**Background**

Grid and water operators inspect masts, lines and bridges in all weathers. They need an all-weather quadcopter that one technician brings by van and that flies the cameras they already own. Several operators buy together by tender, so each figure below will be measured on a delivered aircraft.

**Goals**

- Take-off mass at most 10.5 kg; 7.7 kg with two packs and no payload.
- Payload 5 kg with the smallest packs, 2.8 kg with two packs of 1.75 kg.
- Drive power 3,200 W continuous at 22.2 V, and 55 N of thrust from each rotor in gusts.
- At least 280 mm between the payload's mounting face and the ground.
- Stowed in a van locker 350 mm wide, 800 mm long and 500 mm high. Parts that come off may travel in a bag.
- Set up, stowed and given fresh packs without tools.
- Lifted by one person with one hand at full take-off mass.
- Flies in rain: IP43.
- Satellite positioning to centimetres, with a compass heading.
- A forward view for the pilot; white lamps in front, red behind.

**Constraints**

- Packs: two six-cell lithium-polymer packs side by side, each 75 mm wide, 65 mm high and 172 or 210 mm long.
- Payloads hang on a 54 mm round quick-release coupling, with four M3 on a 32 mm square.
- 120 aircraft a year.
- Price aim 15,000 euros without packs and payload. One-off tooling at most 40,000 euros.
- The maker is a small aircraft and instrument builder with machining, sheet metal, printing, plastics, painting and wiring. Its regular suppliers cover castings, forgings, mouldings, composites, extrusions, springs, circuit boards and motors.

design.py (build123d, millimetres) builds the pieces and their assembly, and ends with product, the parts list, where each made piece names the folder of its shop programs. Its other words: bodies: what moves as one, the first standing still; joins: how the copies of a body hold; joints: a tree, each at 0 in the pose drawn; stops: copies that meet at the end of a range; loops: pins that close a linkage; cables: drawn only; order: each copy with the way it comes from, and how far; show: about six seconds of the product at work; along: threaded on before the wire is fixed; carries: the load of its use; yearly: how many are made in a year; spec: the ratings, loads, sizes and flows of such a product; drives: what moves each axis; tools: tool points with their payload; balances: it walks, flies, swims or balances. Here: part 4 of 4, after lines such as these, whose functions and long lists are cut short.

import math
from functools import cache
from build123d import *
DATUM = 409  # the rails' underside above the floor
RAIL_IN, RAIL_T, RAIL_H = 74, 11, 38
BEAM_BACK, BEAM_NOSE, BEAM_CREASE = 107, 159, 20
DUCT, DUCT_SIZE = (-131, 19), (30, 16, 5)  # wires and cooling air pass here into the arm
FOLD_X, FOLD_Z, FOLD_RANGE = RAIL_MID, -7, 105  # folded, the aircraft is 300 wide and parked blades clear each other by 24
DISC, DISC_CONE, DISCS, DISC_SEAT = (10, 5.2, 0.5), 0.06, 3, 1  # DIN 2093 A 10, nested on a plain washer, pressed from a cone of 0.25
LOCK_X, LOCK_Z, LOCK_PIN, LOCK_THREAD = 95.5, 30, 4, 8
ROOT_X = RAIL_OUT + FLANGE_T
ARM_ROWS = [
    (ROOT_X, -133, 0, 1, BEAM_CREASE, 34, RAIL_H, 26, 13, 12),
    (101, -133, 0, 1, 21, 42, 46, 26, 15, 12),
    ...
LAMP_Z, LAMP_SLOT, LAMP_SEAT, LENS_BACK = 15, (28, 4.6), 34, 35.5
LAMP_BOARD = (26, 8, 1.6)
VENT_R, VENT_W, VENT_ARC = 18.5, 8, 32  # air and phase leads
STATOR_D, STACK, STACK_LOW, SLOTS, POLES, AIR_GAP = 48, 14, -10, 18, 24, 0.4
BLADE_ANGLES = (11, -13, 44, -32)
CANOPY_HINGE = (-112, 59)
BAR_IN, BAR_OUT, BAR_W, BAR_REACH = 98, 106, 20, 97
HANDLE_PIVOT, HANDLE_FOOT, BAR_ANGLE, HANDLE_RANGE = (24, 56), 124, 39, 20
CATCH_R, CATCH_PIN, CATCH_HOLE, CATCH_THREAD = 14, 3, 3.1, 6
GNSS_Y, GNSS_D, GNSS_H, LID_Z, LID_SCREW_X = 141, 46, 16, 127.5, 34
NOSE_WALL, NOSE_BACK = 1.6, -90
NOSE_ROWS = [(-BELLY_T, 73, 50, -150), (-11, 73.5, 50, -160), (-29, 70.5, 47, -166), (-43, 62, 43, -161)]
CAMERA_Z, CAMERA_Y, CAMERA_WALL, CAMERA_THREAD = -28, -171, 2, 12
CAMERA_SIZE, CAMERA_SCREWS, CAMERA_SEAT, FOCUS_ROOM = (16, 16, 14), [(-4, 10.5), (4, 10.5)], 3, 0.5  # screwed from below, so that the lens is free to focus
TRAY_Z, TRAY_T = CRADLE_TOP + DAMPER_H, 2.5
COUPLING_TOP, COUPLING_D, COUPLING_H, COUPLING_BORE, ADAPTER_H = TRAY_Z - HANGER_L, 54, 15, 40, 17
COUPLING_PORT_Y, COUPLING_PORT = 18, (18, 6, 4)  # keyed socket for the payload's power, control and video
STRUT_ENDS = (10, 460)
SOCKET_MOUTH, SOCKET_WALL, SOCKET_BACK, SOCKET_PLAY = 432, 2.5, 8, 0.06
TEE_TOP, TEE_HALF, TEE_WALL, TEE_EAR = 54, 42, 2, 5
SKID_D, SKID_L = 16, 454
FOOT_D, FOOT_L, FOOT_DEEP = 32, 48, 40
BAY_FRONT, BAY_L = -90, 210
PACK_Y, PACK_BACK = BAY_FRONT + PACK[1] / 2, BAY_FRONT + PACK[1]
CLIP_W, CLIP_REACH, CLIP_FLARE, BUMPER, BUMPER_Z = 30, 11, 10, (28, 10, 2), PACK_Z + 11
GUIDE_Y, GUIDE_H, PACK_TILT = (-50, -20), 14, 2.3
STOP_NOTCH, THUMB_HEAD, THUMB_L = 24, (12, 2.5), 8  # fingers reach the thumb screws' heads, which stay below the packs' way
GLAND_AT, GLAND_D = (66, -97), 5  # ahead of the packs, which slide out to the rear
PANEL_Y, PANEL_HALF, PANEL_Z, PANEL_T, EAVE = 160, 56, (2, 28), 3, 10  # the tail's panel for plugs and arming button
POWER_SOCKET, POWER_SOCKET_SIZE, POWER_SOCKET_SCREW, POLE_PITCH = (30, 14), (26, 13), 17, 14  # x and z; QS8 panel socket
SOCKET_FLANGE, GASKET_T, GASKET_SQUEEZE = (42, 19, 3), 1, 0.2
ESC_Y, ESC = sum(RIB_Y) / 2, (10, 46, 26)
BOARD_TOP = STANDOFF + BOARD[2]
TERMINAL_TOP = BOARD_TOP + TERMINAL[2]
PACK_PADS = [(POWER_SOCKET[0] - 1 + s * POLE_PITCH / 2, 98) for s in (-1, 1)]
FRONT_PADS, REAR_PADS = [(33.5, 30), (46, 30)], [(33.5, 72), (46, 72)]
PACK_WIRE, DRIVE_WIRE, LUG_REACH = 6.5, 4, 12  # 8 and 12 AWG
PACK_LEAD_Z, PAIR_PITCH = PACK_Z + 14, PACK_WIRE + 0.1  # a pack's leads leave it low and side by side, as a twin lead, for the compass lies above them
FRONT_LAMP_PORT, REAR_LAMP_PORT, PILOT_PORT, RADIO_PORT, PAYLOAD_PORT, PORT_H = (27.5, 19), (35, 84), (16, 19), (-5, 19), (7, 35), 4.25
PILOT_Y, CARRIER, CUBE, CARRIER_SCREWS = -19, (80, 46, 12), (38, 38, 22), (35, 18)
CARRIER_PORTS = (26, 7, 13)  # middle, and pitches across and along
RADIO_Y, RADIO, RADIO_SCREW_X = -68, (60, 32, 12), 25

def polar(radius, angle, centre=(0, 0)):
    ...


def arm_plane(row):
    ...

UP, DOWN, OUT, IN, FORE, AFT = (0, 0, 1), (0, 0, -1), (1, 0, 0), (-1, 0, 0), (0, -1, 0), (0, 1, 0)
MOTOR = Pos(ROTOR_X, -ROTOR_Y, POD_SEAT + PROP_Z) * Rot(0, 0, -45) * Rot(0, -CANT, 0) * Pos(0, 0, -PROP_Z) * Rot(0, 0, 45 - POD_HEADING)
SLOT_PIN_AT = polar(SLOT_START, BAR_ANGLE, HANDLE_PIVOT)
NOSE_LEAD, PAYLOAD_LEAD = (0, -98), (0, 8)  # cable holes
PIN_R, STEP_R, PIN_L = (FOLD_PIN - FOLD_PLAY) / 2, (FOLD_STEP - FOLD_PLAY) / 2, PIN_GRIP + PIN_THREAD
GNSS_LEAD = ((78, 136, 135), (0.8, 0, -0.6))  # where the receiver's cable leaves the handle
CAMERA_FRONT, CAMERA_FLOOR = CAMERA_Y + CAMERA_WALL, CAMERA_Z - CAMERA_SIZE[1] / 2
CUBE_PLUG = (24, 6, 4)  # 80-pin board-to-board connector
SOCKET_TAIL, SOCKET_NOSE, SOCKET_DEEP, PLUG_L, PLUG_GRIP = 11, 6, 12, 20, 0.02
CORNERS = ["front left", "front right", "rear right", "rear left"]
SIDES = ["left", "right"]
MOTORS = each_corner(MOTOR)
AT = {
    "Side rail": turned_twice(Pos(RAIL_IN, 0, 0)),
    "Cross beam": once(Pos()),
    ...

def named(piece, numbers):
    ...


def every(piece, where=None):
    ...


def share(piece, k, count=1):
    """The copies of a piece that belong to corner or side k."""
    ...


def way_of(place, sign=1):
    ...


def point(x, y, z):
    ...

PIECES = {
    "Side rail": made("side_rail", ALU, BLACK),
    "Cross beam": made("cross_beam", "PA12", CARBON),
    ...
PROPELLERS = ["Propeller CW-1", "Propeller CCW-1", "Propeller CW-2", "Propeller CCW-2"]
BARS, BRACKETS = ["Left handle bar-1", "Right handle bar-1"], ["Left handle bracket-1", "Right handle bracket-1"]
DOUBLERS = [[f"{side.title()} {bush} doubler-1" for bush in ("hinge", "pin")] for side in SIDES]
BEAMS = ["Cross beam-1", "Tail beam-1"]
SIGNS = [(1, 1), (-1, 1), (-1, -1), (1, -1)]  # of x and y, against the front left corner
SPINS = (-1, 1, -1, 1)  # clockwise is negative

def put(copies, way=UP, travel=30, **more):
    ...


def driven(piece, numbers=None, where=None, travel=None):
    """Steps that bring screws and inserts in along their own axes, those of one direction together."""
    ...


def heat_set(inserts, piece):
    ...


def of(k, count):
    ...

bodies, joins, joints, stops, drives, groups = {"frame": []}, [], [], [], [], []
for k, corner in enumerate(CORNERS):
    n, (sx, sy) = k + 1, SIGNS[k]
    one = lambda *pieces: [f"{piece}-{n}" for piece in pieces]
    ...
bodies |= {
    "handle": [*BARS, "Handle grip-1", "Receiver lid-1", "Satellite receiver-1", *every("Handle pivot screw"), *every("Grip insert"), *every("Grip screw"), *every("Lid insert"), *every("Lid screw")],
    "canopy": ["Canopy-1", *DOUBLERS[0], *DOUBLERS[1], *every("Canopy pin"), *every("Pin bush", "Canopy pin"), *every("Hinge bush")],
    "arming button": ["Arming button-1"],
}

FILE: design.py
for k, side in enumerate(SIDES):
    n, sx = k + 1, 1 - 2 * k
    strut, tee, skid, feet = f"Strut-{n}", f"Skid tee-{n}", f"Skid-{n}", share("Foot", k, 2)
    bodies[f"{side} catch pin"] = [f"Handle catch pin-{n}"]
    bodies[f"{side} leg"] = [strut, tee, skid, *feet, f"Tee clamp-{n}", f"Tee clamp nut-{n}"]
    joins += [[skid, tee, "glue"], [strut, tee, "clamp"], *[[foot, skid, "press"] for foot in feet],
              *[[*pair, "glue"] for bush, pad in zip((f"Hinge bush-{n}", f"Pin bush-{n}"), DOUBLERS[k]) for pair in ((bush, "Canopy-1"), (bush, pad), (pad, "Canopy-1"))],
              *heat_set([*share("Grip insert", k, 2), f"Lid insert-{n}"], "Handle grip-1"),
              [f"Power plug-{n}", f"Power socket-{n}", "press"]]
    joints += [
        {"name": f"{side} catch", "type": "slide", "on": "frame", "moves": f"{side} catch pin", "at": list(AT["Handle catch"][k].position), "axis": [sx, 0, 0], "range": [0, CATCH_PIN]},
        {"name": f"{side} leg release", "type": "slide", "on": "frame", "moves": f"{side} leg", "at": list(AT["Leg socket"][k].position), "axis": way_of(AT["Leg socket"][k], -1),
         "range": [0, STRUT_ENDS[1] - SOCKET_MOUTH + 10], "comes_out": True, "lifted": True, "holds_by": [f"Leg socket-{n}", strut]},
    ]
    groups.append({"group": f"{side} leg", "steps": [
        put(tee), put(skid, AFT, SKID_L), *driven("Foot", of(k, 2), travel=FOOT_L), put(strut, way_of(AT["Strut"][k]), TEE_TOP), *driven("Tee clamp", [n], travel=40), *driven("Tee clamp nut", [n])]})

joins += [["Autopilot cube-1", "Autopilot carrier-1", "press"],
          ["Satellite receiver-1", "Receiver lid-1", "glue"], ["Radio antenna-1", "Camera nose-1", "glue"], ["Grommet-1", "Deck-1", "snap"], ["Pack mat-1", "Battery rack-1", "glue"],
          ["Air filter-1", "Belly plate-1", "glue"], ["Lead seal-1", "Belly plate-1", "glue"], *heat_set(every("Socket insert"), "Tail beam-1"), *[[terminal, "Power board-1", "solder"] for terminal in every("Terminal")],
          *[[bumper, "Battery rack-1", "glue"] for bumper in every("Pack bumper")], *[[nut, "Battery rack-1", "press"] for nut in every("Stop nut")],
          *[["Battery strap-1", held, "tie"] for held in ("Battery rack-1", *every("Battery pack"))]]
CATCHES_PULLED = {f"{side} catch": CATCH_PIN for side in SIDES}
joints += [
    {"name": "handle", "type": "hinge", "on": "frame", "moves": "handle", "at": point(0, *HANDLE_PIVOT), "axis": [1, 0, 0], "range": [0, HANDLE_RANGE],
     "after": CATCHES_PULLED, "holds_by": ["Handle catch pin-1", BARS[0]]},
    {"name": "canopy", "type": "hinge", "on": "frame", "moves": "canopy", "at": point(0, *CANOPY_HINGE), "axis": [1, 0, 0]},
    {"name": "arming", "type": "slide", "on": "frame", "moves": "arming button", "at": list(AT["Arming switch"][0].position), "axis": list(FORE), "range": [0, 1.5]},
]
stops += [{"joint": "handle", "at": at, "between": [BARS[0], BRACKETS[0]]} for at in (0, HANDLE_RANGE)]

groups += [
    *[{"group": f"beam {k + 1}", "steps": [put(beam), *driven("Beam insert", of(k, 6)), *driven("Floor insert", of(k, 2))]} for k, beam in enumerate(BEAMS)],
    {"group": "tail", "steps": [
        put("@beam 2"), *driven("Socket insert"), put(["Arming switch-1", "Arming button-1"], AFT), {"put": ["Arming switch nut-1"], "path": [[0, -22, 0], [0, 0, 5], [0, -35, 0]]},
        put(every("Socket gasket"), AFT, 5), put(every("Power socket"), AFT, 15), *driven("Power socket screw")]},
    {"group": "power board", "steps": [put("Power board-1"), put(every("Terminal"), UP, 10)]},
    {"group": "rack", "steps": [
        put("Battery rack-1"), *driven("Stop nut"), put("Pack mat-1", UP, 10), put(named("Pack bumper", (1, 4)), AFT, 30), {"put": named("Pack bumper", (2, 5)), "path": [[0, 1, -5], [0, 30, 0]]},
        put("Pack bumper-3", IN, 20), put("Pack bumper-6", OUT, 20), put("Pack stop-1"), *driven("Stop screw", travel=THUMB_L + 2)]},
    *[{"group": f"{side} rail", "steps": [
        put(f"Side rail-{k + 1}"), *[put(f"@{CORNERS[n - 1]} lock block", (sx, 0, 0)) for n in mine], *driven("Lock block screw", [i for n in mine for i in of(n - 1, 2)]),
        put(named("Friction washer", mine), DOWN, 15),
        *[step for n in mine for step in [put([f"Arm lock body-{n}", f"Arm lock pin-{n}"], way_of(AT["Arm lock"][n - 1]), 20)]],
        put(f"Leg socket-{k + 1}", (sx, 0, 0)), *driven("Socket screw", of(k, 4)),
        put(named("Speed controller", mine), (-sx, 0, 0)), *driven("Controller screw", [i for n in mine for i in of(n - 1, 2)])]}
      for k, (side, sx, mine) in enumerate(zip(SIDES, (1, -1), ((1, 4), (2, 3))))],
    {"group": "coupling", "steps": [put(["Coupling receiver-1", "Coupling lever-1", *every("Coupling pin"), "Coupling adapter-1"]), *driven("Hanger")]},
    {"group": "payload mount", "steps": [
        put("Payload tray-1"), *[put([f"Damper foot plate-{n}", f"Damper rubber-{n}", f"Damper top plate-{n}"], DOWN) for n in range(1, 5)], *driven("Damper top screw"),
        put("@coupling", DOWN), *driven("Hanger screw"),
        put(every("Damper cradle"), DOWN, 80), *driven("Damper foot screw"), *driven("Cradle insert")]},
    {"group": "nose", "steps": [put("Camera nose-1"), {"put": ["Camera body-1"], "path": [[0, 30, 0], [0, 0, 45]]}, *driven("Camera screw", travel=16),
                                *driven("Camera lens", travel=14), put("Radio antenna-1", UP, 45)]},
    {"group": "deck", "steps": [put("Deck-1"), put("Grommet-1", UP, 6)]},
    {"group": "canopy", "steps": [
        put("Canopy-1"), *[put(copies, way, 15) for k, way in enumerate((IN, OUT)) for copies in (DOUBLERS[k], [f"Hinge bush-{k + 1}", f"Pin bush-{k + 1}"])]]},
    {"group": "lid", "steps": [put("Receiver lid-1"), put("Satellite receiver-1")]},
    {"group": "handle", "steps": [
        put("Handle grip-1"), *driven("Grip insert"), *driven("Lid insert"), put("@lid", DOWN), *driven("Lid screw")]},
]
order = [
    *groups,
    put("@beam 1"), put("@left rail", OUT), *driven("Beam screw", of(0, 3)), put("@tail", AFT, 60), *driven("Beam screw", of(3, 3)),
    put("@right rail", IN), *driven("Beam screw", [*of(1, 3), *of(2, 3)]),
    put("Belly plate-1", DOWN), *driven("Belly screw"), *driven("Tail screw"), put("Air filter-1", UP, 45), put("Lead seal-1", DOWN, 10),
    put(every("Board standoff"), UP, 45), *driven("Standoff screw"), put(["Autopilot carrier-1", "Autopilot cube-1"], UP, 45), put("Radio-1", UP, 45), *driven("Avionics screw"),
    put("@payload mount", DOWN), *driven("Cradle screw"), put("@power board", UP, 45), *driven("Board screw"),
    {"put": every("Pack lug"), "path": [[0, 0, 2], [0, -10, 0], [0, 0, 30]]}, put(every("Drive lug")), *driven("Terminal screw"), put("@nose", DOWN, 60), *driven("Nose screw", travel=50),
    put("@deck"), *driven("Deck screw"), put(every("Canopy post")), *driven("Post screw"), put(BRACKETS), *driven("Bracket screw"),
    put(every("Rack spacer")), put("@rack"), *driven("Rack screw"),
    put(every("Battery pack"), (0, *polar(1, PACK_TILT)), BAY_L, turn={"at": point(0, BAY_FRONT, BUMPER_Z + BUMPER[1] / 2), "axis": list(OUT), "angle": PACK_TILT}),
    {"put": every("Battery strap"), "in_place": "threaded"}, put(every("Strap buckle"), IN, 5),
    put("@canopy", UP, 100), *driven("Canopy hinge screw", travel=20),
    put(BARS, UP, 100), *driven("Handle pivot screw", travel=16), *driven("Canopy pin", travel=16),
    *[put([f"Handle catch body-{n}", f"Handle catch pin-{n}"], (sx, 0, 0), 12) for n, sx in ((1, 1), (2, -1))], put("@handle"), *driven("Grip screw"),
]
for k, corner in enumerate(CORNERS):
    sx, sy = SIGNS[k]
    order += [put(f"@{corner} arm", (sx, 0, 0), 30, aside={f"Arm lock pin-{k + 1}": [0, sy * LOCK_PIN, 0]}),
              put(f"Fold pin-{k + 1}", (0, -sy, 0), PIN_L + 2),
              *[put(copy, (0, sy, 0), travel) for copy, travel in ((f"Fold washer-{k + 1}", 10.5), *[(disc, 9.5) for disc in share("Disc spring", k, DISCS)], (f"Fold nut-{k + 1}", 8))]]
for k, side in enumerate(SIDES):
    order += [put(f"@{side} leg", way_of(AT["Leg socket"][k], -1), 40), *driven("Socket clamp", [k + 1], travel=40), *driven("Socket clamp nut", [k + 1])]
for k in range(4):
    order += [put(PROPELLERS[k], way_of(MOTORS[k], -1), 15), put(f"Propeller washer-{k + 1}", way_of(MOTORS[k], -1), 10), *driven("Propeller screw", of(k, 2))]
order.append(put(every("Power plug", "Power socket"), AFT))


# ================================================================ Cables
def cable(d, colour, corners, body="frame", beyond=(), signs=(1, 1)):
    """A lead through corners on the frame, then through those on a body beyond a joint. Each bend has a radius of 3.3 d or more."""
    bodies_on = ["frame"] * len(corners) + [body] * len(beyond)
    path = [Vector(signs[0] * x, signs[1] * y, z + DATUM) for x, y, z in [*corners, *beyond]]
    ways = [(b - a).normalized() for a, b in zip(path, path[1:])]
    through = [(bodies_on[0], path[0], ways[0])]
    for on, corner, before, after in zip(bodies_on[1:], path[1:], ways, ways[1:]):
        reach = max(3.3 * d * math.tan(math.radians(before.get_angle(after)) / 2), 1.5 * d)
        through += [(on, corner - before * reach, before), (on, corner + after * reach, after)]
    through.append((bodies_on[-1], path[-1], ways[-1]))
    return {"d": d, "finish": f"{colour} rubber", "through": [[on, list(at), list(way)] for on, at, way in through]}


def arch(start, end, z, *between):
    """Up out of one socket, along at height z, and down into another."""
    return [start, (*start[:2], z), *[(x, y, z) for x, y in between], (*end[:2], z), end]


def through_arm(beside, *in_pod):
    """Corners along the middle of the arm, so far to one side, and on into the pod."""
    middle = [arm_plane(row).from_local_coords((beside, (row[3] + row[6]) / 2 + 1)) for row in (ARM_ROWS[k] for k in (4, 6, 8))]
    return [(ROOT_X + 18, ROOT_Y + beside, DUCT[1] + 1), *middle, *[(MOTOR * Pos(p)).position for p in in_pod]]


ESC_FACE, ROOT_Y = RAIL_IN - ESC[0], ARM_ROWS[0][1]
in_lug = lambda at, wire, way: (at[0], at[1] + way * LUG_REACH, TERMINAL_TOP + wire / 2)
in_port = lambda at: (*at, BOARD_TOP + PORT_H)
pilot_port = lambda column, row: (CARRIER_PORTS[0] + column * CARRIER_PORTS[1] / 2, PILOT_Y + row * CARRIER_PORTS[2], CARRIER[2] - CUBE_PLUG[2])
RADIO_FRONT, RADIO_PORT_AT, VIDEO_PORT_AT = RADIO_Y - RADIO[1] / 2, (26, RADIO_Y + 8, RADIO[2]), (-26, RADIO_Y - 8, RADIO[2])
POD_RUN = 28  # the leads pass over the motor mount at this height
PHASE_Z, LAMP_RUN, SIGNAL_Z = 25, (54, 29), 14.5  # in the body: the phases, the lamps' leads above them, the throttle leads under the drive leads

# Rails, all from two 6S packs in parallel (22.2 V, 150 A each) through 150 A plugs, 8 AWG leads and screwed lugs to the power board,
# which is varnished. Each pack has its own 200 A fuse there and gives 110 A at full thrust; either one alone carries the rated 144 A.
# The packs have no cut-off circuit: the autopilot watches voltage and current, and lands in time.
# Pulling the plugs isolates the aircraft; the arming button and the radio's stop command cut all four drives at the autopilot.
#   22.2 V, 144 A (220 A peak), behind the shunts: four 55 A speed controllers on 12 AWG pairs. Each drives its motor on three
#       14 AWG phases, sensorless (no encoder, no brake), and takes its throttle from the autopilot on a signal lead.
#   22.2 V, 3 A, fused: the payload's supply at the coupling, beside CAN and trigger from the autopilot and video to the radio.
#   12 V, 3 A, fused step-down converter U2: the radio, which feeds the nose camera; four 3 W lamps on sheathed twin leads through
#       the arms, each behind its own 0.5 A resettable fuse, so that a shorted lamp leaves the radio on.
#   5 V, 3 A, fused step-down converter U1: the autopilot's first power input, with pack voltage and current; the autopilot feeds
#       the satellite receiver over CAN and reads the arming button.
#   5 V, 1 A, step-down module U4 with a fuse of its own: the autopilot's second power input.
# The board's keyed sockets differ by use, so that no lead fits a wrong one: 2 pins for a lamp, 3 for the radio, 6 for the autopilot, 8 for the payload.
cables = []
for k, corner in enumerate(CORNERS):
    arm, front = f"{corner} arm", k < 2
    for n, colour in zip((-1, 0, 1), ("black", "red", "yellow")):  # phases; the loop in the beam gives the 50 mm that the fold takes
        x, y, beside = 47 + 4 * n, -66 - 4 * n, 4 * n
        loop = [(ESC_FACE, y, PHASE_Z), (x, y, PHASE_Z), (x, 3 - BEAM_BACK - 0.2 * beside, PHASE_Z), (x - 19 + 0.6 * beside, ROOT_Y + beside, PHASE_Z), (RAIL_IN - 8, ROOT_Y + beside, DUCT[1])]
        to_motor = through_arm(beside, (-50, 0.9 * beside, POD_RUN), (-VENT_R, 0.9 * beside, POD_RUN), (-VENT_R, 0.9 * beside, STACK_LOW + STACK + 3.5))
        cables.append(cable(3.2, colour, loop, arm, to_motor, SIGNS[k]))
    port, (x, z), beside, over = FRONT_LAMP_PORT if front else (REAR_LAMP_PORT[0], -REAR_LAMP_PORT[1]), LAMP_RUN, 8, LAMP_SEAT - LAMP_BOARD[2] / 2
    run = [(*port, z), (x, -10, z), (x, 6 - BEAM_BACK, z)] if front else [(*port, z), (x - 2, 6 - BEAM_BACK, z)]
    loop = [(24, ROOT_Y + beside, z), (x, ROOT_Y + beside, z), (RAIL_IN - 4, ROOT_Y + beside, DUCT[1] + 1)]
    to_lamp = through_arm(beside, (-50, beside, POD_RUN), (over, beside, POD_RUN), (over, beside, LAMP_Z + LAMP_BOARD[1] / 2))
    cables.append(cable(2.6, "grey", [in_port(port), *run, *loop], arm, to_lamp, SIGNS[k]))
for side in SIGNS[:2]:
    for colour, pole, pack, front, rear, leaves in zip(("red", "black"), (-1, 1), PACK_PADS, FRONT_PADS, REAR_PADS, ((-45, 39), (-39, 45))):
        x, z = POWER_SOCKET[0] + pole * POLE_PITCH / 2, POWER_SOCKET[1]
        flange, lug = PANEL_Y + GASKET_T - GASKET_SQUEEZE, in_lug(pack, PACK_WIRE, 1)
        plug, paired = flange + SOCKET_NOSE + PLUG_L, POWER_SOCKET[0] + pole * PAIR_PITCH / 2
        cables += [
            cable(PACK_WIRE, colour, [(paired, PACK_BACK, PACK_LEAD_Z), (paired, plug + 25, PACK_LEAD_Z), (x, plug + 25, z), (x, plug, z)], signs=side),
            cable(PACK_WIRE, colour, [(x, flange - SOCKET_TAIL, z), (x, flange - SOCKET_TAIL - 10, z), Vector(lug) + (0, 10, 0), lug], signs=side),
        ]
        for pad, y in zip((front, rear), leaves):
            lug = in_lug(pad, DRIVE_WIRE, -1)
            cables.append(cable(DRIVE_WIRE, colour, [(ESC_FACE, y, lug[2]), (pad[0], y, lug[2]), lug], signs=side))
    fore, aft = pilot_port(1, -1), pilot_port(1, 1)
    cables += [
        cable(1.6, "white", [(ESC_FACE, -53, SIGNAL_Z), (fore[0], -53, SIGNAL_Z), (*fore[:2], SIGNAL_Z), fore], signs=side),
        cable(1.6, "white", [(ESC_FACE, 33, SIGNAL_Z), (57, 33, SIGNAL_Z), (57, aft[1], SIGNAL_Z), (*aft[:2], SIGNAL_Z), aft], signs=side),
        cable(2.4, "black", arch(in_port(PILOT_PORT), pilot_port(-1, 1), 24), signs=side),
    ]
for s in (-1, 1):  # arming button
    (x, y, z), high = pilot_port(-1, 0), POWER_SOCKET[1]
    cables.append(cable(1.2, "blue", [(2.5 * s, PANEL_Y - 22, high), (2.5 * s, 126, high), (2.5 * s, 102, 29), (14 + s, 72, 29), (x + s, 8, 29), (x + s, y, 29), (x + s, y, z)], signs=(-1, 1)))
to_coupling = lambda x: [(x, PAYLOAD_LEAD[1], -10), (x, -2, -25), (x, 6, TRAY_Z), (x, COUPLING_PORT_Y, COUPLING_TOP + 11), (x, COUPLING_PORT_Y, COUPLING_TOP + 1)]
lead_inside, lead_outside = (Vector(GNSS_LEAD[0]) + Vector(GNSS_LEAD[1]) * reach for reach in (-5, 31))
under_bar = lambda along: (BAR_OUT - 4, *polar(BAR_W / 2 + 2, BAR_ANGLE - 90, polar(along, BAR_ANGLE, HANDLE_PIVOT)))
cables += [
    cable(2, "black", arch(in_port(RADIO_PORT), (-RADIO_PORT_AT[0], *RADIO_PORT_AT[1:]), 36, (RADIO_PORT[0], -30))),
    cable(2, "black", arch(RADIO_PORT_AT, pilot_port(-1, -1), 24)),
    cable(2, "black", [(-4, RADIO_FRONT, 8), (-4, NOSE_LEAD[1], 8), (-4, NOSE_LEAD[1], CAMERA_Z), (-4, CAMERA_FRONT + CAMERA_SIZE[2], CAMERA_Z)]),
    cable(1.4, "grey", [(4, RADIO_FRONT, 8), (4, NOSE_LEAD[1] - 1, 8), (4, NOSE_LEAD[1] - 1, NOSE_ROWS[-1][0] + NOSE_WALL + 1)]),
    # the payload's supply, control and video
    cable(2.6, "black", [*arch(in_port(PAYLOAD_PORT), (*PAYLOAD_LEAD, -10), 25)[:-1], *to_coupling(0)]),
    cable(2, "white", [*arch(pilot_port(-1, 0), (5, PAYLOAD_LEAD[1], -10), 29, (pilot_port(-1, 0)[0], PAYLOAD_LEAD[1]))[:-1], *to_coupling(5)]),
    cable(2, "grey", [*arch(VIDEO_PORT_AT, (-5, PAYLOAD_LEAD[1], -10), 33, (-33, -45), (-33, PAYLOAD_LEAD[1]))[:-1], *to_coupling(-5)]),
    # up through the deck, back beside the packs, past the handle's pivot and along the left bar, where ties hold it; these aren't drawn
    cable(2.8, "black", [pilot_port(1, 0), (*pilot_port(1, 0)[:2], 34), (59, -45, 34), (59, -76, 27), (*GLAND_AT, 27), (*GLAND_AT, 56), (82, -95, 66), (82, -70, 60), (82, 10, 52), (84, 42, 46)],
          "handle", [under_bar(42), under_bar(108), lead_outside, lead_inside, (40, GNSS_Y, LID_Z + 11), (GNSS_D / 2, GNSS_Y, LID_Z + 11)]),
]

at_each = lambda joint, value: {f"{corner} {joint}": value(k) for k, corner in enumerate(CORNERS)}
parked = lambda k: 90 - BLADE_ANGLES[k]

product = {
    "name": "Acecore quadcopter",
    "yearly": 120,
    "pieces": PIECES,
    "bodies": bodies,
    "joins": joins,
    "joints": joints,
    "stops": stops,
    "loops": [{"between": ["handle", "canopy"], "type": "slot", "at": point(BAR_IN, *SLOT_PIN_AT), "axis": [1, 0, 0], "along": [0, *polar(1, BAR_ANGLE)]}],
    "drives": drives,
    "tools": [{"on": "Coupling adapter-1", "at": point(0, 0, COUPLING_TOP - COUPLING_H - ADAPTER_H), "payload_kg": 5}],  # with the smallest packs; 2.8 kg with those drawn
    "balances": True,
    "cables": cables,
    "order": order,
    "show": [
        {"move": {**at_each("rotor", parked), **at_each("lock", lambda k: LOCK_PIN), **CATCHES_PULLED}, "seconds": 0.5},
        {"move": {**at_each("fold", lambda k: FOLD_RANGE), "handle": HANDLE_RANGE}, "seconds": 1.2},
        {"move": {**at_each("fold", lambda k: 0), "handle": 0}, "seconds": 1.2},
        {"move": {**at_each("lock", lambda k: 0), **dict.fromkeys(CATCHES_PULLED, 0)}, "seconds": 0.3},
        {"light": True, "seconds": 0.3},
        {"move": at_each("rotor", lambda k: SPINS[k] * 2520), "seconds": 3, "steady": True},
    ],
    "carries": [{"on": ["Coupling adapter-1"], "newtons": 49}],
    "spec": {"grams": 4200 + 2 * 1750, "volts": 22.2, "watts": 3200,
             "loads": [{"on": "Motor mount-1", "newtons": 55, "way": [0, 0, 1]},  # full thrust; the four corners are alike
                       {"on": "Handle grip-1", "newtons": 103, "way": [0, 0, 1]}]},  # lifted at its take-off limit
}
